We want to add a walking horse to our range: a carved wooden horse that walks on the spot over a wooden base, driven by electricity. Our dealers sell to people who like mechanical things on a desk or shelf, so some of the works should be on show. Knees and hocks have to bend like a horse's, and the head and tail should move too. It should suit an old library desk. Think of a calm walk, one stride about every two seconds.

Keep it within 360 mm long, 100 wide and 280 high while it moves, and under 900 g. It starts and stops at a touch, charges from any USB-C lead, runs four hours on a charge and takes no more than 0.6 W while it walks. It lives indoors. People will hold a leg to see what happens, and they'll pick the whole thing up by the body; neither may break it. Dealers do small repairs, so the battery and any motor must come out with ordinary hand tools.

We expect to sell 500 a year. It has to cost us no more than €300 to make, all in. We're a small woodworking shop with a bench for small metalwork. No single tool may cost over €4,000, and two people do all the finishing and assembly, so nothing should need three hands or a skilled fitter.

**Design reasoning**

The horse has eleven moving joints: four shoulders and hips, four knees and hocks, the neck, the head and the tail. A motor at each would be easy to program, but eleven motors and their wiring don't fit a €300 horse, and the legs are too thin to hide them. So one motor drives everything through a linkage, and the linkage becomes the part people look at.

**Two inputs for each leg**

A leg in two pieces has two freedoms. If I only lead the hoof round, the knee can fold either way; if I only swing the thigh, the shank dangles. Each leg therefore gets two inputs. A crank on a visible shaft leads the fetlock, and a smaller crank inside the torso swings the thigh.

The thigh cranks have throws of 6 mm fore and 4 mm hind, on levers of 14 and 16 mm. That gives swings of 2·asin(6/14) = 51° and 2·asin(4/16) = 29°. The visible cranks have a 28 mm throw. One pin on each side leads both hooves of that side through wire links 62.5 and 70 mm long. Cords would look lighter, but a cord can't push. Four separate crank pins would allow a truer walk, at the price of more width and more pieces. With shared pins the legs of one side swing nearly together, and with the cranks 112° apart the beat is uneven. That isn't yet the walk that was asked for.

The horse hangs on a post, with its hooves clear of the base. Walking on the base itself would put its weight on the knees and scuff the lacquer. The post is mahogany, 19 x 10 mm, and carries both shafts at heights of 88.5 and 158.5 mm, so one piece sets their spacing.

**One drive for two shafts**

Both shafts must turn together, once per stride. Two motors would drift apart. Equal gears at the 70 mm spacing would be 70 mm across, or need a train of idlers. A 5 mm pitch toothed belt on three equal 20-tooth wheels keeps the works narrow. The motor sits 135 mm below the upper shaft, so the belt is 2 x 135 + 20 x 5 = 370 mm, which is 74 teeth. The middle wheel meshes with both straight strands, and two guides 0.3 mm from the belt's back keep it there. Steel shims over the motor bracket take up slack without stretching the belt, since the small motor's bearing shouldn't carry a preload.

The belt is endless, so it has to pass the post's foot. A 4.3 mm slit in front of the post lets the 3.8 mm thick belt through edgewise.

The motor is an N20 gear motor, 3 V and 30 rpm, rated at 60 mN m. Lifting one foreleg takes at most about 0.0225 kg x 9.81 x 60 mm x sin 35° = 7.6 mN m at the shoulder, which is 7.6 x 6/14 = 3.3 mN m at the shaft. With four legs, the hoof links, the neck and friction I estimate up to 45 mN m in all. That needs a test.

**When someone holds a leg**

The motor stalls at 200 mN m, which would load the gearbox and the thin rods. A slip clutch on the motor shaft presses the wheel's web with a 25 N wave washer. Two faces at 8.5 mm radius and a friction of 0.2 slip at 2 x 25 x 0.2 x 8.5 = 85 mN m. Both shafts hang on the one belt, so they stay in time after a slip.

At 85 mN m the hoof link sees 85/28 = 3 N. The 1.1 mm spring wire buckles at π² x 206,000 x 0.072/70² = 30 N. The force only climbs that far within about 6° of dead centre, where 28 x (1 − cos 6°) = 0.15 mm of travel is left, about what the eyes' play absorbs. The hind thigh rods see 85/4 = 21 N with the crank at right angles. They are 0.8 x 6 mm stainless strip and buckle at about 165 N, which the force reaches only within 8° of dead centre. There 4 x (1 − cos 8°) = 0.04 mm of travel is left, less than the 0.1 mm of play in the eye.

**Wood outside, metal where it turns**

Everything carved is mahogany, lacquered, for the library look. At 500 a year routing suits it: no moulds, and a programmed cutter repeats the carved surfaces. It asks for rounded inside corners and for pieces that can be reached from a few sides. So the torso and the neck are each two hollow halves, and each leg is an upper and a lower piece with a half lap between them.

Wood wears quickly as a bearing under load. Each thigh turns on a brass bush on a steel axle that crosses the torso. Wood itself is the bearing only where little load turns on it: at the knees, hocks and tail, on a 3 mm steel pin with a nylon washer, and at the head, on a brass sleeve. The wooden cranks are glued to brass hubs, since a shaft flat 2.2 mm wide is too little for wood to hold. The body shaft is alloy steel because its rods pull well outside its bushes; the post shaft, with lighter loads, is brass. The left crank also carries a cherry peg and the right one a second arm, which clears the base by 1.5 mm. A slack thread at the left knee carries nothing.

Rods, levers and the neck's bracket are flat laser-cut sheet with reamed holes, so they need no tool. The belt wheels are the exception: three a horse make 1,500 a year, enough for moulded acetal. All three have the same teeth and rim, so I plan one mould with changeable centres.

A rod from the left fore lever nods the neck, with a light spring under it to carry weight. A second rod turns the head against the nod. The left hind lever works the tail.

**Putting it together with two hands**

Coupling the rods to the thighs behind closed shells would be blind work. So each rod drives a brass rocker on the axle inside the torso, coupled in plain view. Its pin stands out through a window and enters a chamfered slot in the thigh. The legs go on from outside once the shells are closed, each held by one screw on its axle.

The order is post into base, shafts, belt, motor from below, right shell, axles, neck, tail, left shell, cranks, legs and links, and then the electrics. The wiring stays in the base: a 1 Ah cell, a board with the USB-C socket, and a brass touch button. The three plugs differ, so none fits another's socket. Four screws open the plywood cover to reach cell and motor. A new belt means stripping the left side, which is a workshop job.

**Against the brief**

- Size: met, against 360 x 100 x 280 mm. It is 321 x 89 x 249 mm at rest. The neck rises about 5°, which lifts the ears 6 mm, and with tail and head moving the length stays under 340 mm.
- Mass: estimated at 740 g, against 900 g (base and cover 260, torso 140, neck and head 55, legs 90, tail 10, post and cranks 20, the rest 165). Met if weighing confirms it.
- Stride: 2.0 s at the motor's nominal 30 rpm, and 360/190 = 1.9 s at the 190° a second I expect on its 3.3 V supply. Met.
- Hocks that bend like a horse's, moving head and tail, works on show: met. The hocks stay folded the right way, by about 25 to 66°, the neck nods about 11° and the tail swings about 20°. Cranks, links and belt run in the open.
- Knees that bend like a horse's: partly missed. They fold back properly on the forward swing, but on the backward stroke they bend about 20° the wrong way. That is the price of leading both hooves of a side from one pin. So before release each fore hoof needs a crank pin of its own, and the linkage must be worked out anew until no knee bends forward and the hooves fall in a walk's order and even beat. The model doesn't have these changes yet: it still has the shared pins and the linkage described here.
- Touch start and USB-C: the button and socket serve them; the button's sensitivity and charging from a C-to-C lead are to be tested.
- Power: the motor takes about 0.08 A x 3.7 V = 0.3 W, which leaves half of the 0.6 W for the electronics and for stiff joints. To be tested.
- Four hours: 3.7 Wh/0.6 W = 6 h, met on paper.
- Held leg: the clutch covers the links and rods by calculation; to be tested at several crank positions. The gearbox sees 85 mN m against its rated 60, so its maker has to confirm that it stands this briefly, or the clutch needs a softer spring.
- Lifted by the body: with all 7.3 N taken at the base's mid-height and the horse on its side, the post sees 7.3 x 117 = 850 N mm at its lower screw. That is under 4 MPa on the 14 mm of width left beside the countersink, where mahogany breaks at roughly 75 MPa, so the post itself holds. The post's glued foot is to be tested.
- Repairs: met for the cell. The motor hangs in the belt's loop, so the board has to come out and the clutch plate be unscrewed inside the base before the motor can drop. That takes an offset screwdriver and is to be tested.
- Cost and tool limit: not costed. One motor, flat rods without tools and a single wheel mould serve them, but the whole horse has to be costed against €300, and the mould priced against €4,000, before release.
- Two people, no skilled fitter: open coupling and legs hung from outside serve this; a first batch has to prove it.

The weak spots are mine. The fore hooves pass only about 1.6 mm above the base on the drawing, so wood movement or a badly set post could make them touch; the new fore linkage must carry them higher. The neck has about 2 mm of wood over its bracket, and needs a thicker crest or a smaller bracket there. And the gait is closer to a pace than a walk.

design.py (build123d, millimetres) builds the pieces and their assembly, and ends with product, the parts list, where each made piece names the folder of its shop programs. Its other words: bodies: what moves as one, the first standing still; joins: how the copies of a body hold; joints: a tree, each at 0 in the pose drawn; loops: pins that close a linkage; couples: gears, screws, belts and cables; springs: their two ends; cables: drawn only; order: each copy with the way it comes from, and how far; show: about six seconds of the product at work; yearly: how many are made in a year; spec: the ratings, loads, sizes and flows of such a product; drives: what moves each axis. Part 1 of 3:

FILE: design.py
"""Wooden walking horse automaton: a gear motor in the base turns two shafts by a toothed belt, and their cranks walk the legs."""
import math
from functools import cache

from build123d import *

# Side views give (x, z). "Out" is the distance from the horse's middle plane. Angles count from straight down, toward the tail.

# ---- Base ----
BASE_L, BASE_W, BASE_TOP = 212, 89, 44
BASE_CORNER, BASE_EDGE, BASE_CHAMFER = 10, 6, 1
FOOT_D, FOOT_T, FOOT_H, FOOT_AT = 10, 3, 1, (96, 32)  # the feet are sunk so that FOOT_H stands out
ROOM_L, ROOM_W, ROOM_CORNER, ROOF = 150, 77, 5.5, 38
COVER_L, COVER_W, COVER_T, COVER_CORNER, COVER_SCREW = 176, 79.6, 3, 6, (81.5, 30)
BOSS_L, BOSS_Z, WHEEL_ROOF = 58, 31, 40.5  # round the post's foot, and over the motor's wheel
PORT_X, PORT_Z, PORT_L, PORT_H = 15.5, 24.3, 9.5, 3.8  # passes a USB-C socket's shell of 8.94 x 3.26
PORT_WALL, PORT_ROOM_L, PORT_ROOM_R, PORT_ROOM_Z = 1.6, 26, 8, (21.7, 28.2)
BUTTON_X, BUTTON_Z, BUTTON_D, BUTTON_T, BUTTON_STEM, BUTTON_L, BUTTON_HOLE = 55, 24, 10, 1.5, 4, 9, (1.2, 3)
CORNER = 3.2  # inside corners of routed pockets

# ---- Post, belt and shafts ----
POST_X, POST_W, POST_T, POST_EDGE = 3, 19, 10, 1
POST_TOP = 188
POST_FOOT_W, BELT_SLIT = 46, 4.3  # a slit before the post passes the endless belt, and the post's foot reaches past it, flush with the base's top
POST_SHOULDER, POST_TENON_W = 37.5, 32  # the foot's shoulders stand on ledges in the mortise
POST_SHAFT_Z = 88.5
MOTOR_Z, BODY_Z = 23.5, 158.5
POST_SCREW_Z, FOOT_PILOT = (139.5, 181), 9
PITCH, TEETH, BELT_W, BELT_BACK, BELT_LAND = 5, 20, 6, 1.15, 0.57  # HTD 5M
TOOTH_R, TOOTH_H, GROOVE_R = 1.45, 2.05, 1.6
WHEEL_W, WHEEL_FLANGE_D, WHEEL_FLANGE_T, WHEEL_HUB_D, WHEEL_RIM_D, WHEEL_WEB = 8.4, 32.6, 1, 7, 23.4, 2
SHAFT_D, SHAFT_FLAT, SHAFT_PLAY, WHEEL_GRIP = 3, 2.5, 0.03, 0.08  # all three shafts have the section of the N20 motor's D shaft
SHAFT_END, BODY_SHAFT_END = 15.8, 14.5
WHEEL_LEAD_IN = 0.35  # the chamfer of a wheel's bore, which seats on the end of its shaft's flat
SHAFT_FLAT_AT = 54  # direction of the flats
BUSH_D, BUSH_L, BUSH_FLANGE_D, BUSH_FLANGE_T, BUSH_GRIP, END_PLAY = 4.5, 5, 7.5, 0.75, 0.03, 0.15  # the bushes are pressed into reamed seats
GUIDE_H, GUIDE_FINGER, GUIDE_GAP, GUIDE_PILOT = 8, 1.8, 0.3, 6.5
PITCH_R = TEETH * PITCH / (2 * math.pi)
CRANK_IN = (POST_T + WHEEL_W) / 2 + BUSH_FLANGE_T + END_PLAY
WHEEL_Y = -CRANK_IN + WHEEL_W / 2
WHEEL_STOP = CRANK_IN - WHEEL_W + WHEEL_LEAD_IN
POST_Y = CRANK_IN - END_PLAY - BUSH_FLANGE_T - POST_T / 2
POST_FRONT, POST_BACK = POST_Y - POST_T / 2, POST_Y + POST_T / 2
BELT_IN, BELT_OUT = PITCH_R - BELT_LAND - TOOTH_H, PITCH_R + BELT_BACK

# ---- Slip clutch on the motor ----
# A wave washer presses the wheel's web on the hub with 25 N. Two faces at a radius of 8.5 and a friction of 0.2 slip at 0.085 N m,
# above the motor's rated 0.06 and well under its stall, so a held limb harms neither the linkage nor the gearbox.
CLUTCH_D, CLUTCH_T, CLUTCH_BORE, CLUTCH_PLAY, CLUTCH_PLATE_T = 19, 3.6, 15, 0.2, 1
CLUTCH_SCREWS, CLUTCH_THREAD_R, CLUTCH_HOLES = 9.5, 5, (2.2, 3.4)  # the holes clear an M2 screw and the motor's shaft
RING_ID, RING_OD, RING_T = 15.06, 21, 0.5  # shim ring, DIN 988
WAVE_ID, WAVE_OD, WAVE_T, WAVE_H = 15.3, 18.6, 0.25, 1  # at its working height
CLUTCH_PILOT, CLUTCH_OUT = WHEEL_WEB + RING_T + WAVE_H, -WHEEL_Y - WHEEL_WEB / 2

# ---- Cranks and links ----
CRANK_ANGLE = {"left": -9, "right": 103}  # one pin leads both hooves of its side, so these set the gait's uneven beat
CRANK_R, CRANK_T, CRANK_DISC, CRANK_BOSS, CRANK_BOSS_D = 28, 4, 27, 2.1, 7
CRANK_ARM_W = {"left": 9.2, "right": 10.6}
HUB_D, HUB_T, HUB_FLAT, HUB_SPIGOT, HUB_ROOM_D = 16, 1.5, 5.5, 4.5, 17  # a brass hub in each crank's back takes the shaft's flat
E_CLIP_GROOVE, E_CLIP_D, E_CLIP_T, E_CLIP_PLAY, E_CLIP_MOUTH = 1.9, 4.5, 0.5, 0.05, (1.6, 2)  # DIN 6799
CRANK_PLAY = 0.15  # between a crank and its clip's groove
E_CLIP_OUT = CRANK_IN + CRANK_T + CRANK_PLAY
PEG_R, PEG_ANGLE, PEG_D, PEG_H, PEG_SUNK = 16, 95, 9.5, 3, 1.5
SPUR_R, SPUR_ANGLE, SPUR_W, SPUR_END, SPUR_STUD = 37.5, -141, 8.5, 11, 4  # the right crank's second arm, shortened to clear the base
SPUR_T, SPUR_RELIEF = 2.5, 24  # its end is thinned on the outside, where the fore fetlock's screw passes
SLEEVE_D, SLEEVE_BORE, SLEEVE_L = 3, 2.2, 2.3
LINK_ROOM = 2.5  # on a link pin, for two eyes
LINK_PIN_L = CRANK_T + CRANK_BOSS + LINK_ROOM
WIRE_D, EYE_R, EYE_ANGLE, EYE_NECK = 1.1, 2.15, 300, 60  # brass-plated spring wire; with centred eyes the longer link buckles at 30 N
LINK = {"fore": 62.5, "hind": 70}
LINK_OUT = {"fore": 18.05, "hind": 16.85}
THREAD_D, THREAD_KNEE, THREAD_ALONG = 0.4, (4, -7.5), 27  # a slack thread that carries nothing, tied round the left knee and its link; the knots are left off
ECCENTRIC_D, ECCENTRIC_T, BODY_CRANK_D, BODY_CRANK_T, BODY_CRANK_FLAT, SLEEVE_SUNK = 13, 1, 16, 3.5, 4.8, 1.2
BODY_CRANK_BORE = SHAFT_D + SHAFT_PLAY
THROW = {"fore": 6, "hind": 4}
LEAD = {"fore": 178, "hind": 194}  # of the body cranks over the post cranks
ROD = {"fore": 50.5, "hind": 54.5}
LEVER = {"fore": (14, 172), "hind": (16, 171)}  # the rocker's lever pin: radius and angle from the leg
NOD = (10, 200)  # the fore rocker's pin for the neck rod, likewise
LEG_ROD_T, LEG_ROD_W, ROD_PLAY = 0.8, 6, 0.1  # the longer rod buckles at 165 N
ROD_W, ROD_EYE, PLATE_T = 3, 5, 1.5
STRAP_W, KEEPER_D = 2, 14  # the hind rod's strap, and the fore rod's head that keeps it on
PIN_D, PIN_SHORT, PIN_MID, PIN_LONG, PIN_GRIP = 2, 5, 8, 12, 0.03  # dowel pins
SMALL_ROD_OUT, SMALL_ROD_PLAY = 1.65, 0.07  # the neck, head and tail rods

# ---- Legs ----
PIVOT = {"fore": (-52.5, 1.5), "hind": (52.5, 9.5)}  # from the body shaft
UPPER = {"fore": 67, "hind": 63.5}
LOWER = {"fore": 26, "hind": 33.5}  # to the fetlock screw
LEG_OUT, THIGH_IN, RECESS_OUT, FETLOCK_IN, FETLOCK_FLAT = 22.5, 16, 15.3, 18.7, 13
AXLE_D, JOURNAL_D, AXLE_END, JOURNAL_PLAY = 6, 4.5, 28, 0.05
LEG_BUSH_D, LEG_BUSH_FLANGE_D, LEG_BUSH_FLANGE_T, LEG_BUSH_END = 6.5, 9, 0.5, 27.8
# Inside the torso a rocker on the axle carries each lever pin, so all rods are coupled before the shells close. The pin then enters a slot in the thigh.
ROCKER_IN, ROCKER_T, ROCKER_HUB, ROCKER_BORE, ROCKER_W, ROCKER_PLAY, ROCKER_GRIP = 2.7, 4, 11.5, 7.5, 6, 0.2, 0.02
LEVER_PIN_D, LEVER_PIN_L, LONG_LEVER_PIN_L = 3, 20, 24  # the long one, in the left hind rocker, also works the tail
LEVER_SLOT, LEVER_SLOT_DEPTH, LEVER_PLAY, LEAD_IN = 1, 7.2, 0.1, 0.5
AXLE_COLLAR_D, FLANGE_ROOM_D = 9, 10  # the axle's collar between the rockers, and the shell's relief behind a leg bush
ROCKER_OUT, AXLE_STOP = ROCKER_IN + ROCKER_T / 2, ROCKER_IN + ROCKER_T + ROCKER_PLAY  # at the stop, a step of the axle stands on the right shell
AXLE_SHOULDER, LEVER_PIN_OUT = THIGH_IN - LEG_BUSH_FLANGE_T - 0.1, ROCKER_IN + LEVER_PIN_L
AXLE_STEPS = [(AXLE_COLLAR_D, ROCKER_IN - 0.1, 0.15), (ROCKER_BORE - JOURNAL_PLAY, AXLE_STOP, 0.15),
              (AXLE_D, AXLE_SHOULDER, 0.3), (JOURNAL_D - JOURNAL_PLAY, AXLE_END, 0.3)]  # diameter, how far out it ends, chamfer
LAP_R, LAP_GAP, LAP_PLAY = {"fore": 7.7, "hind": 8.2}, 0.6, 0.2
LAP_OPEN = {"fore": ((-112, 112), (72, 288)), "hind": ((-124, 135), (72, 326))}  # where the upper and the lower piece give way
KNEE_PIN_D, KNEE_PIN_L, KNEE_HEAD_D, KNEE_HEAD_T, KNEE_SEAT, KNEE_PLAY = 3, 8.4, 4.2, 0.7, 4.6, 0.25

# Carved bodies are rows across the piece: both edges in the side view, the half thickness, the fullness (2 is an ellipse),
# how much thicker the first edge's side is, and how far out the row's middle lies. A row of one point closes the end.
UPPER_ROWS = {
    "fore": [((0, 25.3), 19.5),
             ((-10.5, 23.2), (9.5, 22.6), 5.2, 2.2, 0, 19.5), ((-20, 16), (18, 14.8), 8.4, 2.2, 0, 19.5),
             ((-24.8, 6), (22.3, 5), 9.9, 2.3, 0, 19.5), ((-25.6, -4.5), (22.6, -5), 10, 2.3, 0, 19.5),
             ((-23.4, -14.5), (19, -15.5), 9.2, 2.3, 0, 19.7), ((-18.7, -21.5), (13, -22.5), 8, 2.3, 0, 20.2),
             ((-14.2, -28), (8.4, -28.5), 7.1, 2.3, 0, 20.9), ((-11.8, -37), (6.4, -37), 6.5, 2.3, 0, 21.7),
             ((-9, -49), (5.2, -49), 5.5, 2.4, 0, 22.4), ((-7, -59), (5.3, -59), 5, 2.7, 0, 22.5),
             ((-6.6, -67), (6.4, -67), 5.2, 3, 0, 22.5), ((-4.9, -71.9), (4.9, -71.9), 4.3, 2.8, 0, 22.5), ((0, -74.1), 22.5)],
    "hind": [((-1, 25.4), 19.5),
             ((-11, 23), (9, 23), 5.2, 2.2, 0, 19.5), ((-21.5, 14), (18.2, 14), 8.6, 2.2, 0, 19.5),
             ((-28, 2.5), (21.8, 3), 10, 2.3, 0, 19.5), ((-30.5, -8), (21.3, -8), 10, 2.3, 0, 19.5),
             ((-28.5, -19), (16, -17.5), 9.3, 2.3, 0, 19.7), ((-22.2, -29.6), (9.5, -27.5), 8, 2.3, 0, 20.5),
             ((-16, -41.2), (4.3, -38), 6.7, 2.3, 0, 21.6), ((-11.2, -51), (2, -48), 5.6, 2.4, 0, 22.3),
             ((-8.4, -58), (3.7, -55.5), 5.1, 2.7, 0, 22.5), ((-7, -63.5), (6.7, -62), 5.2, 3, 0, 22.5),
             ((-5.2, -68.6), (5.5, -68), 4.3, 2.8, 0, 22.5), ((0, -70.9), 22.5)]}
LOWER_ROWS = {
    "fore": [((0, 7.1), 0),
             ((-5.2, 4.8), (5.2, 4.8), 4.2, 2.8), ((-6.7, 0), (6.5, 0), 5.2, 3), ((-5.5, -7), (4.5, -6), 4.7, 2.5),
             ((-4.5, -14), (3.4, -13), 4.1, 2.3), ((-4.3, -21), (3.7, -20), 4.2, 2.3), ((-5.7, -26.3), (4.8, -26.8), 5.1, 2.3),
             ((-7.6, -30.3), (2.8, -31.3), 4.8, 2.2), ((-9.8, -33.7), (-1.2, -34.4), 4.1, 2.2), ((-12.6, -36.8), (-2.4, -38.2), 5.1, 2.2),
             ((-15.5, -40.8), (-2.8, -41.8), 5.9, 2.2), ((-17.4, -44.4), (-5, -44.7), 6, 2.3), ((-16.1, -45.9), (-7, -45.9), 4.6, 2.3)],
    "hind": [((0, 7.6), 0),
             ((-5.2, 5), (5, 5), 4.2, 2.8), ((-6.9, -0.5), (6.1, 0), 5.2, 3), ((-5.7, -7), (5.2, -7), 4.7, 2.5),
             ((-4.8, -15), (3.8, -14), 4.2, 2.3), ((-4.7, -22), (3.3, -20.5), 4.1, 2.3), ((-5.2, -28.5), (4.3, -27), 4.5, 2.3),
             ((-5.8, -33), (5.5, -32.8), 5.1, 2.3), ((-5.4, -36.8), (4.2, -36.8), 4.7, 2.2), ((-5.5, -40.5), (2, -40.3), 4.1, 2.2),
             ((-7.2, -45), (2.3, -44), 4.9, 2.2), ((-8.8, -49.7), (3.6, -48), 5.8, 2.2), ((-9.3, -53.2), (1.8, -51.4), 5.8, 2.3),
             ((-8, -54.4), (0.3, -52.9), 4.5, 2.3)]}

# ---- Torso, from the body shaft ----
TORSO_ROWS = [((-55.5, 52.5), (-82.5, 2), 16, 2.6, -0.1), ((-53.6, 54), (-82.3, -2.5), 19.3, 2.6, -0.1),
              ((-50, 53.7), (-79, -11.5), 22.5, 2.6, -0.12), ((-46, 52), (-69, -20.5), 24.5, 2.6, -0.12),
              ((-40.5, 49.6), (-52, -26.3), 26, 2.5, -0.12), ((-32, 45.8), (-35, -31.3), 27.3, 2.5, -0.12),
              ((-21, 41.3), (-21, -33.3), 28.3, 2.4, -0.1), ((-8, 38.8), (-8, -32.3), 28.5, 2.4, -0.06),
              ((5, 38.8), (5, -28.8), 27.7, 2.5, 0), ((17, 40.3), (17, -24.6), 26.7, 2.5, 0.03),
              ((30, 44.2), (30, -22.5), 26.8, 2.6, 0.07), ((43, 45.9), (43, -19.5), 27.3, 2.7, 0.08),
              ((55, 44.6), (55, -18.5), 26.5, 2.7, 0.08), ((65, 40.8), (65, -16), 23, 2.6, 0.06),
              ((72.5, 32.5), (72.5, -11), 16.5, 2.4, 0), ((76.6, 22), (76.6, -1), 8.8, 2.2, 0), ((78, 10.5), 0)]
TORSO_SWELLS = [((20, 15), 9, 15, -20, -1.2), ((-35, 28), 12, 8, 0, 0.8)]  # flank and shoulder: place, length, breadth, slant, height
RECESS = {"fore": [(-92, 2), (-72.5, 20.3), (-62, 27.2), (-53, 28.8), (-42, 26.2), (-33.3, 18.5), (-28.6, 8), (-28.3, -4), (-30.7, -14), (-31.2, -22), (-27, -38)],
          "hind": [(23, -34), (23, -15), (22, -4), (23.2, 8), (27.2, 19.8), (34.5, 30.7), (43, 35), (52, 35.7), (61, 33.2), (69.5, 27.2), (75, 19), (81, 2)]}
NECK_SLOT = [(-35, 58), (-35.8, 47.5), (-38.8, 39), (-52, 37.8), (-56, 32.5), (-58.3, 21.5), (-60.2, 9.5), (-60.2, 0.6), (-75, 1.8), (-95, 9), (-95, 58)]
CHAMBER, CHAMBER_OUT = [(-21, -13), (-14, -19), (7, -19), (18.7, -8), (18.7, 21), (-15, 23), (-21, 14)], 18.3  # round the wheel and the body cranks
ROD_WAYS, ROD_WAY_OUT = [[(-8, -7.5), (-40, 6), (-58.5, 11.5), (-58.5, 19.3), (-47, 19.3), (-8, 12)], [(9, -4), (44, 17), (57, 21), (57, 29.3), (45, 29.3), (5, 11.5)]], 16
ROCKER_ROOMS = [[(-58, -5), (-47.5, -5), (-37.5, 12.5), (-45, 19.3), (-58.5, 19.3), (-63, 10)], [(47, 3), (59, 3), (59, 20), (57, 29.3), (44, 29.3), (39.5, 23.5)]]
TAIL_ROD_WAY, TAIL_LEVER_WAY = [(50, 28.5), (64, 26.5), (72.7, 20.5), (71.5, 13.5), (62, 16), (50, 20)], [(57.5, 24), (70.5, 15), (84, 36), (75, 39.5)]
HOLLOWS = [[(-30, 6), (-44, 17), (-42, 24), (-27, 27), (-20, 33), (-14, 32), (-14, 4)], [(14, -2), (14, 32), (24, 33), (30, 22)],
           [(10, -10), (30, -12), (44, -12), (42, 6), (40, 22), (15, 15)], [(-15, -16), (-30, -16), (-44, -14), (-43, 12), (-15, 10)]]  # lighten the shells, clear of the post's seats
HOLLOW_OUT = 11
CRANK_ROOM = [(-21, -13.5), (13, -13.5), (18.7, -8), (18.7, 13.5), (-21, 13.5)]  # in the right shell, which bears on the post above and below it
SHELL_SCREWS = [((-30.9, 37.7), 15), ((32.1, 35.5), 17), ((-22.4, -23.6), 16.5)]  # each with how far out its head seats
FLANK_SCREW, STUB_SCREW = ((23.8, -20.3), 9), ((62, 35.9), 16.5)
SHELL_SCREW_L, SMALL_SCREW_L, SHORT_SCREW_L, FOOT_SCREW_L, POST_SCREW_L, COVER_SCREW_L = 25, 16, 6.5, 9.5, 20, 16
POST_PILOT_OUT = POST_FRONT + POST_SCREW_L + 0.5
BELT_STOP_SCREW = ((16.4, -19.2), 15.2)
BELT_EDGE = BELT_W / 2 - WHEEL_Y
BELT_STOP_IN, BELT_STOP_L = BELT_EDGE + GUIDE_GAP, 3.8  # a smooth brass stop keeps the rear strand from running off sideways, and the screw ends inside it

# ---- Neck, from its pivot ----
NECK_AT = (-63.5, 52.5)  # from the body shaft
NECK_ROWS = [((-78, 28), (-71, -3), 7.5, 2.6, 0), ((-64, 29.5), (-57, -10.5), 8.5, 2.6, 0), ((-52.3, 28.1), (-47.5, -16.3), 9.4, 2.6, 0),
             ((-39.5, 24.2), (-37.5, -25), 10.2, 2.6, 0.03), ((-22.5, 17.3), (-28.8, -34.8), 11.2, 2.6, 0), ((-5.5, 10.1), (-22.6, -45), 12, 2.6, -0.05),
             ((10.5, 2.6), (-18, -55), 12.3, 2.6, -0.05), ((32, -7.5), (5, -60), 12.3, 2.8, 0)]
NECK_SWELLS = [((-27, -13), 22, 3.5, -33, -0.8)]
NECK_END = [(-54, -22), (-58.5, -8), (-66, 12), (-71.5, 13.8), (-74, 17), (-73.3, 21), (-69, 24), (-65, 30), (-62, 38)]  # the tongue inside the head
NECK_ROOT = [(29, 4), (26.9, -4.5), (25.2, -9.3), (10.5, -11.8), (4.5, -19), (0.7, -31), (-2.4, -43), (-3.4, -50.8), (-12, -49.4), (-22, -45.8), (-34, -38)]
COLLAR = ((13.5, 10), (-28.5, -52))  # the neck's step before the shoulders
ROOT_OUT, ROOT_PLAY, TONGUE_OUT, TONGUE_PLAY = 8.6, 0.4, 4.7, 0.3
SCOOP_AT, SCOOP_R, SCOOP_RISE = (-80.5, -5), 36, 1.1
NECK_SCREWS, NECK_SEAT = [(0, 0), (-38.9, 14.9)], 7.6
NECK_PIN, HEAD_ANCHOR = (-9.5, -43), (-3, -11.6)
BRACKET_BEND, BRACKET_SCREWS, BRACKET_R = (7, -17.5), ((18, -20.5), (26, -22)), 4
BRACKET_ROOM = [(-6, 4.6), (2, 4.6), (20, -15), (5, -25), (-9.5, -16)]  # close round the bracket's eye, so that the crest keeps its wall
SPRING_AT, SPRING_D, SPRING_WIRE, SPRING_L, SPRING_FREE, SPRING_COILS = (-7, -28), 5.5, 0.4, 19, 25, 16
ROD_ROOM_OUT, ROD_ROOM_W = 2.8, 7
HEAD_ROD_WAY = 4.2  # narrow, so that it holds the rod's eye within reach of the head pin's point
PIVOT_SLEEVE_D, PIVOT_SLEEVE_SHORT = 4.4, 0.2

# ---- Head, from its pivot, along the face ----
HEAD_AT, HEAD_TILT = (-69.5, 18), 40  # from the neck's pivot
HEAD_ROWS = [((-56.2, -10), 0),
             ((-54, -5.2), (-53.8, -14.8), 4.4, 2.3, 0), ((-50, -1.4), (-50, -19), 6.7, 2.5, 0), ((-45, 0.3), (-45, -21), 7.1, 2.5, 0),
             ((-38, 2.6), (-38, -19.3), 6.7, 2.4, 0.1), ((-30, 4.9), (-30, -20.3), 7.5, 2.4, 0.14), ((-22, 7.1), (-22, -23.7), 9.1, 2.5, 0.15),
             ((-14, 11), (-14, -28.8), 10.8, 2.7, 0.12), ((-7, 12.2), (-7, -30.9), 11.7, 2.8, 0.08), ((0, 9.9), (0, -27.2), 12, 2.8, 0.05),
             ((6, 6.5), (6, -21.2), 11, 2.8, 0), ((10, 2), (10, -13), 8.2, 2.6, 0), ((11.6, -5), 0)]
HEAD_SWELLS = [((-8, -16), 10, 9, 0, 1.6), ((-19, -5.5), 10, 2, 0, 1.7), ((-29, -10.5), 7, 3, 10, -1.3), ((-10.5, 7.2), 5, 2.2, 0, 1.8),
               ((-14.5, 3), 4.5, 2.8, 0, -1.3), ((-49.5, -5), 3.8, 3, 20, 1.7), ((-33, -2), 9, 2, 10, -0.6), ((-47, -17.5), 4, 2.5, 0, 0.7)]  # jowl, cheek bone, hollow, brow, eye socket, nostril, nose, chin
EAR_ROWS = [((0.4, 0), (6.8, 0), 3, 2.2, 0, 6.2), ((0.6, 5), (7.6, 5), 3.1, 2.2, 0, 7.1), ((1.4, 9), (7.9, 9), 2.8, 2.2, 0, 8.4),
            ((2.1, 13), (7.9, 13), 2.4, 2.2, 0, 9.7), ((3.5, 17.3), (7.1, 17.3), 1.6, 2, 0, 10.9), ((5.5, 20.3), 11.7)]
EYE, EYE_D, EYE_OUT = (-14.6, 3), 6.2, 8.5
NOSTRIL, NOSTRIL_D, NOSTRIL_OUT = (-51.6, -5.2), 4.8, 7
MOUTH, MOUTH_L, MOUTH_W, MOUTH_GAP = (-42, -15), 21.6, 13.4, 1.1
HEAD_SLOT_AT, HEAD_SLOT_R = (15.4, -21.9), 32
HEAD_PIN, HEAD_BUSH_L = (-8.1, -5.8), 4.5  # screwed into a bush in the right cheek
HEAD_PIN_D, HEAD_PIN_HEAD, HEAD_PIN_END, HEAD_PIN_POINT = 2.4 - SMALL_ROD_PLAY, 4.2, 9, (0.6, 1.5)  # its end rests in the left cheek
DISC_D, DISC_T, DISC_SEAT, DISC_SLOT = 9, 1.6, 10.5, (1, 0.5)
DISC_SHANK, DISC_RELIEF = 6, (2.3, 1.1)

# ---- Tail, from its pivot ----
TAIL_AT = (79, 38)  # from the body shaft
TAIL_ROWS = [((-5.4, 0), 0),
             ((-3.7, 3.8), (-3.7, -3.8), 4.4, 2.8), ((1, 5.2), (0.5, -5.4), 5.4, 3), ((7.5, 4.5), (4.3, -8), 5.6, 2.6),
             ((15.5, 2.7), (9, -11.6), 5.9, 2.3), ((24.5, -2), (14.5, -17.8), 6.5, 2.2), ((32.8, -10.8), (20, -27.7), 7, 2.2),
             ((39.5, -19.3), (26.3, -39), 7.3, 2.2), ((46, -25.6), (36, -46.6), 7.2, 2.2), ((53.5, -30.5), (49.5, -49.5), 6.5, 2.2),
             ((61, -33), (61, -47.2), 5.2, 2.2), ((67.5, -34.8), (68.2, -42.7), 3.3, 2.1), ((70.2, -38.3), 0)]
TAIL_HAIR = (5, 0.75)  # grooves a side, and their depth
STUB_ROWS = [((-22, -2.5), 0),
             ((-20.5, 0), (-20.5, -5.3), 4.3, 3.5), ((-16, 2.3), (-16, -6.3), 5.4, 3.5), ((-10, 4.5), (-10, -5.6), 5.5, 3.2),
             ((-3.5, 6), (-3.5, -5.7), 5.7, 3.2), ((2, 5.4), (2, -5.8), 5.7, 3.2), ((4.7, 3.6), (4.7, -3.9), 4.8, 3), ((6.1, 0), 0)]
STUB_OUT, TAIL_LAP_R, STUB_LAP_R, TAIL_OPEN, STUB_OPEN = 5.9, 6.8, 6.2, (135, 375), (-48, 215)
TAIL_PIN, TAIL_KEY, TAIL_LEVER_HUB, TAIL_LEVER_W = (-12.7, -18.8), (4, -1), 7.6, 5  # the key pin takes the lever's torque into the tail

# ---- Motor and electrics ----
MOTOR_W, MOTOR_H, MOTOR_GEARS, MOTOR_CAN, MOTOR_SHAFT, MOTOR_BOSS, MOTOR_SCREWS, MOTOR_TAGS, MOTOR_Y = 12, 10, 9, 15, 10, 4, 9, 8, 1.3  # N20
MOUNT_T, MOUNT_R, MOUNT_W, MOUNT_L, MOUNT_DROP, MOUNT_SCREW_X, MOUNT_SCREW_Y = 1, 1, 30, 21, 6, 11, (5.7, 16)
SHIM_T, SHIMS = 0.3, 2  # none to four go on top of the bracket: as many as leave the belt unstretched, for the motor's bearing takes no preload
MOUNT_Z = BOSS_Z - SHIMS * SHIM_T
MOUNT_HOLES = (2.6, 1.8, MOTOR_BOSS + 0.3)  # for the wood screws, the motor's screws and its boss
BOARD_L, BOARD_W, BOARD_T, BOARD_TONGUE, BOARD_HOLES, BOARD_RIB, BOARD_PILOT = 62, 21, 1.6, (11, 4.9), 53, 9, 7
USB_W, USB_H, USB_L, USB_OVER = 8.94, 3.26, 6.8, 1.25  # USB-C, power only
# No two leads have the same plug: the cell's has three poles, and the button's is of a smaller series than the motor's.
SOCKETS = {"cell": (16, 3, "PH"), "motor": (-8, 2, "PH"), "button": (-17.5, 2, "ZH")}  # place along the board, poles, JST series
JST = {"PH": dict(pitch=2, ends=1.95, width=4.5, height=6, mated=8, wall=0.55, pin=0.66, hole=0.75, amps=2),
       "ZH": dict(pitch=1.5, ends=1.5, width=3.5, height=4.5, mated=5.6, wall=0.4, pin=0.5, hole=0.73, amps=1)}  # "ends" is the body's length past an outer pin
SOCKET_Y, SOCKET_FLOOR, SOCKET_TAIL, SOCKET_KEY, PLUG_GRIP = 6.6, 1.5, 3.4, 1, 0.02
CELL_L, CELL_W, CELL_T, CELL_AT, TAPE_T = 52, 34, 5, (-50, 5), 0.8  # 503450
CLIP_AT, CLIP = (40, 6), (10, 10, 9)
BOARD_Z, BOARD_Y = PORT_Z + USB_H / 2, -BASE_W / 2 + PORT_WALL + 0.05 + BOARD_TONGUE[1] + BOARD_W / 2

# ---- Screws: thread, head diameter and height; pilot, clearance and counterbore in wood ----
SMALL, LARGE, WOOD = (2.2, 4.2, 1.83), (2.9, 5.5, 2.4), (2.5, 5, 1.25)
SMALL_HOLES, LARGE_HOLES, WOOD_HOLES = (1.6, 2.4, 4.6), (2.1, 3.2, 6), (1.8, 2.7, 5.2)
M2, M16, WASHER_T = (2, 4, 1.6), (1.6, 3.2, 1.3), 0.5
TAPPED = {"M2": 6.5, "M3": 8}  # depths
GLUE = 0.1  # play of a glued round seat
BREAK = 0.3  # chamfer of turned ends
FAR = 60  # past every piece's side
UP, DOWN = (Align.CENTER, Align.CENTER, Align.MIN), (Align.CENTER, Align.CENTER, Align.MAX)


# ---- Plane geometry ----

def plus(*points):
    return tuple(map(sum, zip(*points)))


def minus(a, b):
    return a[0] - b[0], a[1] - b[1]


def polar(r, angle):
    return r * math.sin(math.radians(angle)), -r * math.cos(math.radians(angle))


def heading(a, b):
    return math.degrees(math.atan2(b[0] - a[0], a[1] - b[1]))


def turned(p, angle):
    return polar(math.hypot(*p), heading((0, 0), p) + angle)


def elbow(a, ra, b, rb, hand):
    """Where a bar of ra from a meets a bar of rb from b."""
    d = math.dist(a, b)
    return plus(a, polar(ra, heading(a, b) + hand * math.degrees(math.acos((ra * ra + d * d - rb * rb) / (2 * ra * d)))))


# ---- The linkage, in the pose as drawn ----
SIDES, ENDS = {"left": -1, "right": 1}, {"fore": 1, "hind": -1}
LEGS = [(s, e) for s in SIDES for e in ENDS]
JOINT = {"fore": ("shoulder", "knee"), "hind": ("hip", "hock")}
MOTOR, SHAFT, BODY = (POST_X, MOTOR_Z), (POST_X, POST_SHAFT_Z), (POST_X, BODY_Z)
NECK, TAIL = plus(BODY, NECK_AT), plus(BODY, TAIL_AT)
HEAD = plus(NECK, HEAD_AT)


def stride(side, end, turn=0):
    """One leg's joints when the shafts have turned so far."""
    pivot, crank = plus(BODY, PIVOT[end]), CRANK_ANGLE[side] + turn
    pin, throw = plus(SHAFT, polar(CRANK_R, crank)), plus(BODY, polar(THROW[end], crank + LEAD[end]))
    lever = elbow(pivot, LEVER[end][0], throw, ROD[end], ENDS[end])
    thigh = (heading(pivot, lever) - LEVER[end][1] + 180) % 360 - 180
    knee = plus(pivot, polar(UPPER[end], thigh))
    fetlock = elbow(knee, LOWER[end], pin, LINK[end], -ENDS[end])
    return dict(pivot=pivot, pin=pin, throw=throw, lever=lever, thigh=thigh, knee=knee, fetlock=fetlock, shank=heading(knee, fetlock))


def nod_pin(pose):
    return plus(pose["pivot"], polar(NOD[0], pose["thigh"] + NOD[1]))


POSE = {leg: stride(*leg) for leg in LEGS}
HEAD_PIN_AT = plus(HEAD_AT, turned(HEAD_PIN, HEAD_TILT))  # from the neck's pivot
SMALL_RODS = {"neck": (nod_pin(POSE["left", "fore"]), plus(NECK, NECK_PIN)),
              "head": (plus(NECK, HEAD_ANCHOR), plus(NECK, HEAD_PIN_AT)),
              "tail": (POSE["left", "hind"]["lever"], plus(TAIL, TAIL_PIN))}


def rocked(name, pivot, start):
    """How far a small rod turns its lever about the pivot when the rod's other end has moved to start."""
    rod, pin = math.dist(*SMALL_RODS[name]), SMALL_RODS[name][1]
    moved = min((elbow(pivot, math.dist(pivot, pin), start, rod, hand) for hand in (1, -1)), key=lambda p: math.dist(p, pin))
    return heading(pivot, moved) - heading(pivot, pin)


def swings(turn):
    """Each joint's angle from the pose as drawn, when the shafts have turned so far."""
    now, angles = {leg: stride(*leg, turn) for leg in LEGS}, {}
    for s, e in LEGS:
        thigh, shank = (now[s, e][part] - POSE[s, e][part] for part in ("thigh", "shank"))
        angles |= {f"{s} {e} rocker": thigh, f"{s} {JOINT[e][0]}": thigh, f"{s} {JOINT[e][1]}": shank - thigh}
    neck = rocked("neck", NECK, nod_pin(now["left", "fore"]))
    return angles | dict(neck=neck, head=rocked("head", HEAD, plus(NECK, turned(HEAD_ANCHOR, -neck))), tail=rocked("tail", TAIL, now["left", "hind"]["lever"]))


CYCLE = [swings(turn) for turn in range(0, 360, 3)]
RANGE = {name: [math.floor(min(a[name] for a in CYCLE)), math.ceil(max(a[name] for a in CYCLE))] for name in CYCLE[0]}  # the linkage sets these; no joint has a stop


# ---- Carved bodies ----

def carved(rows, count=36, around=32, swells=(), hair=None):
    """A smooth solid, lofted through sections at even steps along the rows."""
    shut = [len(rows[0]) == 2, len(rows[-1]) == 2]
    table = [(*r[0], *r[0], 0, 2.2, 0, r[1]) if len(r) == 2 else (*r[0], *r[1], *r[2:], 0, 0)[:8] for r in rows]
    steps = [max(math.dist(a[:2], b[:2]), math.dist(a[2:4], b[2:4]), abs(a[4] - b[4])) for a, b in zip(table, table[1:])]
    rates = [[(v - u) / h for u, v in zip(a, b)] for a, b, h in zip(table, table[1:], steps)]
    slopes = [rates[0], *([(p * k + q * h) / (h + k) for p, q in zip(a, b)] for a, b, h, k in zip(rates, rates[1:], steps, steps[1:])), rates[-1]]
    for end, closed in zip((0, -1), shut):  # a closed end is round: its edges leave the point in opposite ways
        if closed:
            r = slopes[end]
            dx, dz = 0.55 * (r[0] - r[2]), 0.55 * (r[1] - r[3])
            slopes[end] = [dx, dz, -dx, -dz, 1.15 * r[4], 0, 0, 0]
    first, last = 0.6 * shut[0], sum(steps) - 0.6 * shut[1]
    sections = []
    for i in range(count):
        share = i / (count - 1)
        s, k = first + (last - first) * share, 0
        while k < len(steps) - 1 and s > steps[k]:
            s, k = s - steps[k], k + 1
        t, h = s / steps[k], steps[k]
        row = [(1 + 2 * t) * (1 - t) ** 2 * a + t * (1 - t) ** 2 * h * p + t * t * (3 - 2 * t) * b + t * t * (t - 1) * h * q
               for a, b, p, q in zip(table[k], table[k + 1], slopes[k], slopes[k + 1])]
        sections.append(section(row, around, swells, hair and (hair[0], hair[1] * max(math.sin(math.pi * (share - 0.17) / 0.83), 0) ** 0.5, share)))
    return Solid.make_loft(sections)


def section(row, around, swells, hair):
    xa, za, xb, zb, half, full, taper, out = row
    points = []
    for k in range(around):
        s, c = math.sin(2 * math.pi * k / around), math.cos(2 * math.pi * k / around)
        r = (abs(s) ** full + abs(c) ** full) ** (-1 / full)
        u, v = r * s, r * c
        x, z = (xa + xb + u * (xa - xb)) / 2, (za + zb + u * (za - zb)) / 2
        thick = half * (1 + taper * u)
        for at, length, breadth, slant, height in swells:
            along, across = turned(minus((x, z), at), -slant)
            thick += height * math.exp(-(along / length) ** 2 - (across / breadth) ** 2)
        if hair:
            grooves, depth, share = hair
            thick -= depth * math.cos(math.pi * (grooves / 1.9 * u + 0.2 * math.sin(5 * share + 3 * u))) ** 6
        points.append((x, v * thick - out, z))
    return Wire([Edge.make_spline(points, periodic=True, parameters=list(range(around + 1)))])


def outline(rows, play):
    """A carved body's side view, with play all round."""
    edge = [r[0] for r in rows] + [r[1] for r in rows[::-1] if len(r) > 2]
    return Face(Wire([Edge.make_spline(edge, periodic=True)]).offset_2d(play))


# ---- Features, cut across the horse ----

def side(out):
    """The side-view plane that lies so far out on the left."""
    return Plane.XZ.offset(out)


def pocket(sketch, start, end, mode=Mode.SUBTRACT):
    extrude(side(start) * sketch, amount=end - start, dir=(0, -1, 0), mode=mode)


def drill(points, d, start, end):
    with Locations(*[side(start).location * Pos(*p) for p in points]):
        Cylinder(d / 2, end - start, align=UP, mode=Mode.SUBTRACT)


def shape(points, r=0):
    with BuildSketch() as sketch:
        Polygon(*points, align=None)
        if r:
            fillet(sketch.vertices(), r)
    return sketch.sketch


def slot(a, b, width):
    with BuildSketch() as sketch:
        SlotCenterPoint(((a[0] + b[0]) / 2, (a[1] + b[1]) / 2), b, width)
    return sketch.sketch


def beyond(curve, *corners):
    """The region between a smooth curve and straight sides through the corners."""
    with BuildSketch() as sketch:
        with BuildLine():
            Spline(*curve)
            Polyline(curve[-1], *corners, curve[0])
        make_face()
    return sketch.sketch


def lap(at, r, start, end):
    """Room for the other half of a lap joint: its round end, and the fan in which it swings."""
    with BuildSketch() as sketch:
        with Locations(at):
            Circle(r)
        Polygon(at, *[plus(at, polar(2 * r, start + (end - start) * k / 6)) for k in range(7)], align=None)
    return sketch.sketch


def mirrored(part):
    with BuildPart() as other:
        add(part.mirror(Plane.XZ))
    return other.part


def d_hole(play, angle):
    """A D shaft's hole, its flat toward the angle."""
    with BuildSketch() as sketch:
        Circle((SHAFT_D + play) / 2)
        with Locations(polar(SHAFT_FLAT + play / 2, angle)):
            Rectangle(2 * SHAFT_D, SHAFT_D, rotation=angle, mode=Mode.SUBTRACT)
    return sketch.sketch


def lathe(*profile):
    """A round body about z, from (diameter, z) corners."""
    with BuildPart() as body:
        with BuildSketch(Plane.XZ):
            Polygon(*[(d / 2, z) for d, z in profile], align=None)
        revolve(axis=Axis.Z)
    return body.part


# ---- Base and post ----

def mortise():
    """The post's mortise and a notch for each strand. The endless belt goes in and out edgewise, through the slit between them."""
    inner, outer, front = BELT_IN - 0.8, BELT_OUT + 1, WHEEL_Y - BELT_W / 2 - 0.8
    half = [(inner, POST_FRONT - BELT_SLIT), (inner, front), (outer, front), (outer, POST_BACK + 0.1)]
    return shape([(POST_X + u, v) for u, v in half + [(-u, v) for u, v in half[::-1]]], 1.6)


def foot_seat():
    """The mortise's wider top, whose floor is the two ledges."""
    with BuildSketch() as sketch:
        with Locations((POST_X, POST_Y)):
            RectangleRounded(POST_FOOT_W + 0.2, POST_T + 0.2, 1.6)
    return sketch.sketch


def board_holes():
    return [(PORT_X + k * BOARD_HOLES / 2, BOARD_Y) for k in (-1, 1)]


def mount_holes():
    return [(k * MOUNT_SCREW_X, y) for y in MOUNT_SCREW_Y for k in (-1, 1)]


def make_base():
    with BuildPart() as base:
        with BuildSketch(Plane.XY.offset(FOOT_H)):
            RectangleRounded(BASE_L, BASE_W, BASE_CORNER)
        extrude(amount=BASE_TOP - FOOT_H)
        fillet(base.edges().group_by(Axis.Z)[-1], BASE_EDGE)
        chamfer(base.edges().group_by(Axis.Z)[0], BASE_CHAMFER)
        with BuildSketch():  # rebate for the cover
            RectangleRounded(COVER_L + 0.4, COVER_W + 0.4, COVER_CORNER)
        extrude(amount=FOOT_H + COVER_T, mode=Mode.SUBTRACT)
        for level, ribs, boss in ((BOARD_Z + BOARD_T, False, False), (BOSS_Z, True, False), (ROOF, True, True)):
            with BuildSketch() as room:  # the room, less the board's ribs and the post's boss
                Rectangle(ROOM_L, ROOM_W)
                if ribs:
                    with Locations([(x, y + BOARD_RIB) for x, y in board_holes()]):
                        Rectangle(BOARD_RIB, ROOM_W, align=(Align.CENTER, Align.MAX), mode=Mode.SUBTRACT)
                if boss:
                    with Locations((POST_X, POST_FRONT)):
                        Rectangle(BOSS_L, ROOM_W, align=(Align.CENTER, Align.MIN), mode=Mode.SUBTRACT)
                fillet([v for v in room.vertices() if abs(v.Y) > ROOM_W / 2 - 0.1], ROOM_CORNER)
            extrude(amount=level, mode=Mode.SUBTRACT)
        with BuildSketch(Plane.XY.offset(ROOF)):  # over the motor's wheel
            with Locations((POST_X, POST_FRONT)):
                RectangleRounded(2 * BELT_OUT + 8, WHEEL_W + 2, CORNER, align=(Align.CENTER, Align.MAX))
        extrude(amount=WHEEL_ROOF - ROOF, mode=Mode.SUBTRACT)
        extrude(mortise(), amount=BASE_TOP, dir=(0, 0, 1), mode=Mode.SUBTRACT)
        extrude(Pos(0, 0, POST_SHOULDER) * foot_seat(), amount=BASE_TOP, dir=(0, 0, 1), mode=Mode.SUBTRACT)
        with BuildSketch(Plane.XY.offset(PORT_ROOM_Z[0])):  # undercut for the board's tongue
            with Locations((PORT_X, -BASE_W / 2 + PORT_WALL + PORT_ROOM_R)):
                SlotOverall(PORT_ROOM_L, 2 * PORT_ROOM_R)
        extrude(amount=PORT_ROOM_Z[1] - PORT_ROOM_Z[0], mode=Mode.SUBTRACT)
        with BuildSketch(side(ROOM_W / 2)):
            with Locations((PORT_X, PORT_Z)):
                SlotOverall(PORT_L, PORT_H)
        extrude(amount=FAR, mode=Mode.SUBTRACT)
        drill([(BUTTON_X, BUTTON_Z)], BUTTON_STEM + 0.1, -FAR, -ROOM_W / 2 + 1)
        drill([(BUTTON_X, BUTTON_Z)], BUTTON_D + 0.2, -FAR, BUTTON_T - BASE_W / 2)
        with GridLocations(2 * FOOT_AT[0], 2 * FOOT_AT[1], 2, 2):
            Cylinder(FOOT_D / 2 + 0.3, FOOT_T, align=UP, mode=Mode.SUBTRACT)
        with Locations(Plane.XY.offset(FOOT_H + COVER_T)), GridLocations(2 * COVER_SCREW[0], 2 * COVER_SCREW[1], 2, 2):
            Cylinder(WOOD_HOLES[0] / 2, COVER_SCREW_L - COVER_T + 0.7, align=UP, mode=Mode.SUBTRACT)
        with Locations([(x, y, BOARD_Z + BOARD_T) for x, y in board_holes()] + [(POST_X + x, y, BOSS_Z) for x, y in mount_holes()[2:]]):
            Cylinder(SMALL_HOLES[0] / 2, BOARD_PILOT, align=UP, mode=Mode.SUBTRACT)
    return base.part


def make_cover():
    with BuildPart() as cover:
        with BuildSketch():
            RectangleRounded(COVER_L, COVER_W, COVER_CORNER)
        extrude(amount=COVER_T)
        with Locations(Plane.XY.reverse()), GridLocations(2 * COVER_SCREW[0], 2 * COVER_SCREW[1], 2, 2):
            CounterSinkHole(WOOD_HOLES[1] / 2, WOOD[1] / 2, counter_sink_angle=90)
    return cover.part


def make_post():
    """About its middle, at the floor's height."""
    half = [(POST_TENON_W / 2, BOSS_Z), (POST_TENON_W / 2, POST_SHOULDER), (POST_FOOT_W / 2, POST_SHOULDER), (POST_FOOT_W / 2, BASE_TOP), (POST_W / 2, BASE_TOP), (POST_W / 2, POST_TOP)]
    with BuildPart() as post:
        with BuildSketch(side(-POST_T / 2)) as blank:
            Polygon(*half, *[(-x, z) for x, z in half[::-1]], align=None)
            fillet(blank.vertices().group_by(Axis.Y)[-1], CORNER + 0.3)
            fillet([v for row in blank.vertices().group_by(Axis.Y)[1:3] for v in row if abs(v.X) < POST_FOOT_W / 2 - 0.1], 1.6)
        extrude(amount=POST_T)
        chamfer(post.faces().sort_by(Axis.Y)[0].edges() + post.faces().sort_by(Axis.Y)[-1].edges(), POST_EDGE)
        drill([(0, POST_SHAFT_Z), (0, BODY_Z)], BUSH_D - BUSH_GRIP, -FAR, FAR)
        with Locations(side(POST_T / 2)), Locations([(0, z) for z in POST_SCREW_Z]):
            CounterSinkHole(WOOD_HOLES[1] / 2, WOOD[1] / 2, counter_sink_angle=90)
        for k in (-1, 1):  # pilots for the belt guides
            with Locations(Plane((k * POST_W / 2, 0, POST_SHAFT_Z), z_dir=(k, 0, 0))):
                Cylinder(WOOD_HOLES[0] / 2, GUIDE_PILOT, align=DOWN, mode=Mode.SUBTRACT)
        with Locations([(x, y - POST_Y, BOSS_Z) for x, y in mount_holes()[:2]]):
            Cylinder(SMALL_HOLES[0] / 2, FOOT_PILOT, align=UP, mode=Mode.SUBTRACT)
    return post.part


def make_belt_guide():
    """The rear one, about its screw where that enters the post."""
    inner, half = BELT_OUT + GUIDE_GAP - POST_W / 2, GUIDE_H / 2
    tip = WHEEL_Y - BELT_W / 2 - POST_Y
    with BuildPart() as guide:
        with BuildSketch(Plane.XY.offset(-half)):
            Polygon((0, half), (0, -half), (inner, -half), (inner, tip), (inner + GUIDE_FINGER, tip), (inner + GUIDE_FINGER, half), align=None)
        extrude(amount=GUIDE_H, dir=(0, 0, 1))
        with Locations(Plane.YZ.offset(inner + GUIDE_FINGER)):
            CounterSinkHole(WOOD_HOLES[1] / 2, WOOD[1] / 2, counter_sink_angle=90)
    return guide.part


# ---- Torso ----

@cache
def torso_half():
    """The left shell's outside, with the pockets that both shells have."""
    with BuildPart() as shell:
        add(carved(TORSO_ROWS, 40, 36, TORSO_SWELLS))
        split(bisect_by=side(0))
        pocket(beyond(RECESS["fore"], (-92, -38)), RECESS_OUT, FAR)
        pocket(beyond(RECESS["hind"], (82, -34)), RECESS_OUT, FAR)
        pocket(shape(NECK_SLOT, CORNER / 2), -1, ROOT_OUT + ROOT_PLAY)
        for hollow in HOLLOWS:
            pocket(shape(hollow, CORNER), -1, HOLLOW_OUT)
        pocket(Pos(*TAIL_AT) * outline(STUB_ROWS, 0.15), -1, STUB_OUT)
        for way in ROD_WAYS:
            pocket(shape(way, CORNER), -1, ROD_WAY_OUT)
        pocket(shape(TAIL_ROD_WAY, CORNER), -1, ROD_ROOM_OUT)
        pocket(shape(TAIL_LEVER_WAY), -1, PLATE_T / 2 + 0.4)
        pocket(spring_room(NECK_AT), -1, SPRING_D / 2 + 0.3)
        drill(PIVOT.values(), AXLE_D + GLUE, -1, FAR)
        drill(PIVOT.values(), FLANGE_ROOM_D, RECESS_OUT - LEG_BUSH_FLANGE_T, FAR)
        drill([STUB_SCREW[0]], SMALL_HOLES[1], 0, FAR)
        drill([STUB_SCREW[0]], SMALL_HOLES[2], STUB_SCREW[1], FAR)
    return shell.part


def spring_room(origin):
    with BuildSketch() as room:
        with Locations(plus(origin, SPRING_AT, (SPRING_L / 2, 0))):
            RectangleRounded(SPRING_L, SPRING_D + 0.6, 1)
    return room.sketch


def bracket_shape(play=0):
    """The neck's bracket, about the neck's pivot."""
    with BuildSketch() as sketch:
        for a, b in (((0, 0), HEAD_ANCHOR), ((0, 0), BRACKET_BEND), (HEAD_ANCHOR, BRACKET_BEND), (BRACKET_BEND, BRACKET_SCREWS[0]), BRACKET_SCREWS):
            add(slot(a, b, 2 * (BRACKET_R + play)))
    return sketch.sketch


def make_left_shell():
    with BuildPart() as shell:
        add(torso_half())
        pocket(shape(CHAMBER, CORNER), -1, CHAMBER_OUT)
        for k in (-1, 1):  # ways for the strands, whose floors keep the belt on the top wheel
            pocket(slot((k * (BELT_IN + BELT_OUT) / 2, 0), (k * (BELT_IN + BELT_OUT) / 2, -FAR), 2 * CORNER), -1, BELT_EDGE + 0.7)
        for room in ROCKER_ROOMS:
            pocket(shape(room, CORNER), -1, AXLE_STOP + ROCKER_PLAY)
        pocket(post_room(), -1, 0.2 - POST_FRONT)
        pocket(Pos(*NECK_AT) * bracket_shape(0.2), -1, PLATE_T / 2 + SMALL[2] + 0.4)
        for screws, (_, clear, sink) in ((SHELL_SCREWS, LARGE_HOLES), ([FLANK_SCREW], SMALL_HOLES)):
            for at, seat in screws:
                drill([at], clear, -1, seat)
                drill([at], sink, seat, FAR)
        drill([BELT_STOP_SCREW[0]], PIVOT_SLEEVE_D + GLUE, -1, BELT_STOP_IN + BELT_STOP_L)
        drill([BELT_STOP_SCREW[0]], SMALL_HOLES[1], 0, FAR)
        drill([BELT_STOP_SCREW[0]], SMALL_HOLES[2], BELT_STOP_SCREW[1], FAR)
    return shell.part


def post_room():
    x = POST_W / 2 + 0.1
    return shape([(-x, -FAR), (x, -FAR), (x, POST_TOP - BODY_Z + 0.2), (-x, POST_TOP - BODY_Z + 0.2)], CORNER)

def make_right_shell():
    with BuildPart() as shell:
        add(torso_half())
        pocket(shape(CRANK_ROOM, CORNER), -1, CHAMBER_OUT)
        pocket(post_room(), -1, POST_BACK)
        for room in ROCKER_ROOMS:
            pocket(shape(room, CORNER), -1, AXLE_STOP)
        pocket(Pos(*NECK_AT) * bracket_shape(0.2), -1, PLATE_T / 2)
        drill([(0, z - BODY_Z) for z in POST_SCREW_Z], WOOD_HOLES[0], 0, POST_PILOT_OUT)
        drill([plus(NECK_AT, p) for p in BRACKET_SCREWS], SMALL_HOLES[0], 0, 6.5)
        for screws, length, (pilot, _, _) in ((SHELL_SCREWS, SHELL_SCREW_L, LARGE_HOLES), ([FLANK_SCREW], SMALL_SCREW_L, SMALL_HOLES)):
            for at, seat in screws:
                drill([at], pilot, -1, length - seat + 0.5)
        mirror(about=Plane.XZ, mode=Mode.REPLACE)
        drill([minus(SHAFT, BODY)], 2 * SPUR_R + SPUR_END + 2, -FAR, -POST_BACK)  # the right crank's spur passes here
    return shell.part


# ---- Neck and head ----

@cache
def neck_half():
    with BuildPart() as neck:
        add(carved(NECK_ROWS, 30, 36, NECK_SWELLS))
        split(bisect_by=side(0))
        pocket(beyond(NECK_END, (-95, 38), (-95, -22)), -1, FAR)
        pocket(shape([*NECK_ROOT, (-34, -70), (45, -70), (45, 4)]), -1, FAR)
        pocket(shape([*COLLAR, (-28.5, -70), (45, -70), (45, 10)]), ROOT_OUT, FAR)
        with Locations(side(TONGUE_OUT).location * Pos(*SCOOP_AT)):  # scoop for the cheek
            Cone(SCOOP_R, SCOOP_R + 10 / SCOOP_RISE, 10, align=UP, mode=Mode.SUBTRACT)
        pocket(shape(BRACKET_ROOM, CORNER), -1, PLATE_T / 2 + 0.15)
        pocket(slot(HEAD_ANCHOR, HEAD_PIN_AT, HEAD_ROD_WAY), -1, ROD_ROOM_OUT)
        drill([HEAD_ANCHOR], ROD_ROOM_W + 2, -1, ROD_ROOM_OUT)
        pocket(spring_room((0, 0)), -1, SPRING_D / 2 + 0.3)
        drill([NECK_PIN], PIN_D + GLUE, 0, PIN_LONG / 2 + 0.3)
        drill([HEAD_AT], JOURNAL_D + 0.2, -1, FAR)
        drill(NECK_SCREWS, JOURNAL_D, -1, FAR)
        drill(NECK_SCREWS, LARGE_HOLES[2], NECK_SEAT, FAR)
    return neck.part


def make_left_neck():
    with BuildPart() as neck:
        add(neck_half())
        pocket(slot(NECK_PIN, minus(SMALL_RODS["neck"][0], NECK), ROD_ROOM_W), -1, ROD_ROOM_OUT)
    return neck.part


def make_right_neck():
    return mirrored(neck_half())


def make_head():
    ear, wall = carved(EAR_ROWS, 16, 16), TONGUE_OUT + TONGUE_PLAY
    with BuildPart() as head:
        add(carved(HEAD_ROWS, 48, 64, HEAD_SWELLS))
        add([ear, ear.mirror(Plane.XZ)])
        with Locations([(EYE[0], k * EYE_OUT, EYE[1]) for k in (-1, 1)]):
            Sphere(EYE_D / 2)
        with Locations([(NOSTRIL[0], k * NOSTRIL_OUT, NOSTRIL[1]) for k in (-1, 1)]):
            Sphere(NOSTRIL_D / 2, mode=Mode.SUBTRACT)
        with BuildSketch(Plane.XY.offset(MOUTH[1])):
            with Locations((MOUTH[0], 0)):
                Rectangle(2 * MOUTH_L, 2 * MOUTH_W, align=(Align.MAX, Align.CENTER))
                Ellipse(MOUTH_L / 2, MOUTH_W / 2, mode=Mode.SUBTRACT)
        extrude(amount=MOUTH_GAP / 2, both=True, mode=Mode.SUBTRACT)
        drill([HEAD_SLOT_AT], 2 * HEAD_SLOT_R, -wall, wall)
        drill([(0, 0)], JOURNAL_D, -FAR, FAR)
        drill([(0, 0)], DISC_D + 0.3, DISC_SEAT, FAR)
        drill([(0, 0)], DISC_D + 0.3, -FAR, -DISC_SEAT)
        drill([HEAD_PIN], PIVOT_SLEEVE_D + GLUE, -FAR, HEAD_BUSH_L - DISC_SEAT)
        drill([HEAD_PIN], HEAD_PIN_D + SMALL_ROD_PLAY, -FAR, HEAD_PIN_END + 0.5)
    return head.part


# ---- Legs ----

def lever_slot(end):
    """The centres of the slot for the lever pin, which points at the pivot."""
    radius, angle = LEVER[end]
    return [polar(radius + k * LEVER_SLOT / 2, angle) for k in (-1, 1)]


@cache
def upper_leg(end):
    knee, inner = (0, -UPPER[end]), LEG_OUT - KNEE_SEAT
    with BuildPart() as leg:
        add(carved(UPPER_ROWS[end], 44, 28))
        split(bisect_by=side(THIGH_IN))
        pocket(slot(*lever_slot(end), LEVER_PIN_D + LEVER_PLAY), 0, THIGH_IN + LEVER_SLOT_DEPTH)
        chamfer(leg.faces().filter_by(Plane.XZ).sort_by(Axis.Y)[-1].inner_wires()[0].edges(), LEAD_IN)
        pocket(lap(knee, LAP_R[end], *LAP_OPEN[end][0]), LEG_OUT - LAP_GAP / 2, FAR)
        drill([knee], KNEE_PIN_D + GLUE, 0, FAR)
        drill([knee], SMALL_HOLES[2], 0, inner)
        drill([(0, 0)], LEG_BUSH_D + GLUE, 0, FAR)
    return leg.part


@cache
def lower_leg(end):
    """About the knee, in the leg's middle plane."""
    fetlock, flat = (0, -LOWER[end]), FETLOCK_IN - LEG_OUT
    with BuildPart() as leg:
        add(carved(LOWER_ROWS[end], 44, 20))
        pocket(lap((0, 0), LAP_R[end], *LAP_OPEN[end][1]), -FAR, LAP_GAP / 2)
        drill([(0, 0)], KNEE_PIN_D + LAP_PLAY, -FAR, FAR)
        drill([(0, 0)], SMALL_HOLES[2], KNEE_PIN_L - KNEE_SEAT - KNEE_PLAY, FAR)
        drill([fetlock], FETLOCK_FLAT, -FAR, flat)
        drill([fetlock], SLEEVE_D + GLUE, -FAR, flat + LINK_PIN_L - LINK_ROOM)
    return leg.part


def make_left_forearm():
    return upper_leg("fore")


def make_right_forearm():
    return mirrored(upper_leg("fore"))


def make_left_thigh():
    return upper_leg("hind")


def make_right_thigh():
    return mirrored(upper_leg("hind"))


def make_left_fore_cannon():
    return lower_leg("fore")


def make_right_fore_cannon():
    return mirrored(lower_leg("fore"))


def make_left_hind_cannon():
    return lower_leg("hind")


def make_right_hind_cannon():
    return mirrored(lower_leg("hind"))


# ---- Tail ----

def tail_lever_shape(play=0):
    with BuildSketch() as sketch:
        Circle(TAIL_LEVER_HUB / 2 + play)
        add([slot((0, 0), pin, TAIL_LEVER_W + 2 * play) for pin in (TAIL_PIN, TAIL_KEY)])
    return sketch.sketch


def make_tail():
    with BuildPart() as tail:
        add(carved(TAIL_ROWS, 40, 88, hair=TAIL_HAIR))
        pocket(lap((0, 0), TAIL_LAP_R, *TAIL_OPEN), 0, FAR)
        pocket(tail_lever_shape(GLUE), -PLATE_T / 2, 1)
        drill([(0, 0)], KNEE_PIN_D + GLUE, -FAR, FAR)
        drill([(0, 0)], SMALL_HOLES[2], -FAR, -KNEE_PIN_L / 2)
        drill([TAIL_KEY], PIN_D + GLUE, PLATE_T / 2 - PIN_SHORT - 0.1, 1)
    return tail.part


def make_tail_stub():
    with BuildPart() as stub:
        add(carved(STUB_ROWS, 24, 28))
        pocket(lap((0, 0), STUB_LAP_R, *STUB_OPEN) + slot((0, 0), polar(FAR, STUB_OPEN[0]), TAIL_LEVER_W + 1), -FAR, PLATE_T / 2 + LAP_GAP)
        drill([(0, 0)], KNEE_PIN_D + LAP_PLAY, -FAR, FAR)
        drill([(0, 0)], SMALL_HOLES[2], KNEE_PIN_L / 2 - KNEE_PLAY, FAR)
        drill([minus(STUB_SCREW[0], TAIL_AT)], SMALL_HOLES[0], -FAR, FAR)
    return stub.part


# ---- Cranks on the post ----

def hub_room():
    """For a hub's flange, its flat toward +x."""
    with BuildSketch() as sketch:
        Circle(HUB_ROOM_D / 2)
        with Locations((HUB_FLAT + GLUE / 2, 0)):
            Rectangle(HUB_D, HUB_ROOM_D, align=(Align.MIN, Align.CENTER), mode=Mode.SUBTRACT)
        fillet([v for v in sketch.vertices() if v.X > 0], CORNER / 2)
    return sketch.sketch


def post_crank(hand):
    """Its arm points down; the boss is on the left."""
    pin, width = (0, -CRANK_R), CRANK_ARM_W[hand]
    other = (polar(PEG_R, PEG_ANGLE), PEG_D - 1.5) if hand == "left" else (polar(SPUR_R, SPUR_ANGLE), SPUR_W)
    with BuildPart() as crank:
        with BuildSketch(side(0)) as blank:
            Circle(CRANK_DISC / 2)
            add([slot((0, 0), pin, width), slot((0, 0), *other)])
            fillet([v for v in blank.vertices() if abs(math.hypot(v.X, v.Y) - CRANK_DISC / 2) < 0.01 and abs(v.Y) > 0.01], 2)
            if hand == "right":
                with Locations(other[0]):
                    Circle(SPUR_END / 2)
        extrude(amount=CRANK_T)
        with BuildSketch(side(CRANK_T)), Locations(pin):
            Circle(CRANK_BOSS_D / 2)
        extrude(amount=CRANK_BOSS)
        pocket(Rot(0, 0, SHAFT_FLAT_AT - CRANK_ANGLE[hand] - 90) * hub_room(), -1, HUB_T)
        drill([(0, 0)], HUB_SPIGOT + GLUE, -1, FAR)
        drill([pin], SLEEVE_D + GLUE, -1, FAR)
        if hand == "left":
            drill([other[0]], PEG_D + 0.2, CRANK_T - PEG_SUNK, FAR)
            drill([other[0]], PIN_D + GLUE, -1, FAR)
        else:
            drill([other[0]], SPUR_RELIEF, SPUR_T, FAR)
            drill([other[0]], SPUR_STUD + GLUE, -1, FAR)
    return crank.part


def make_left_crank():
    return post_crank("left")


def make_right_crank():
    return mirrored(post_crank("right"))
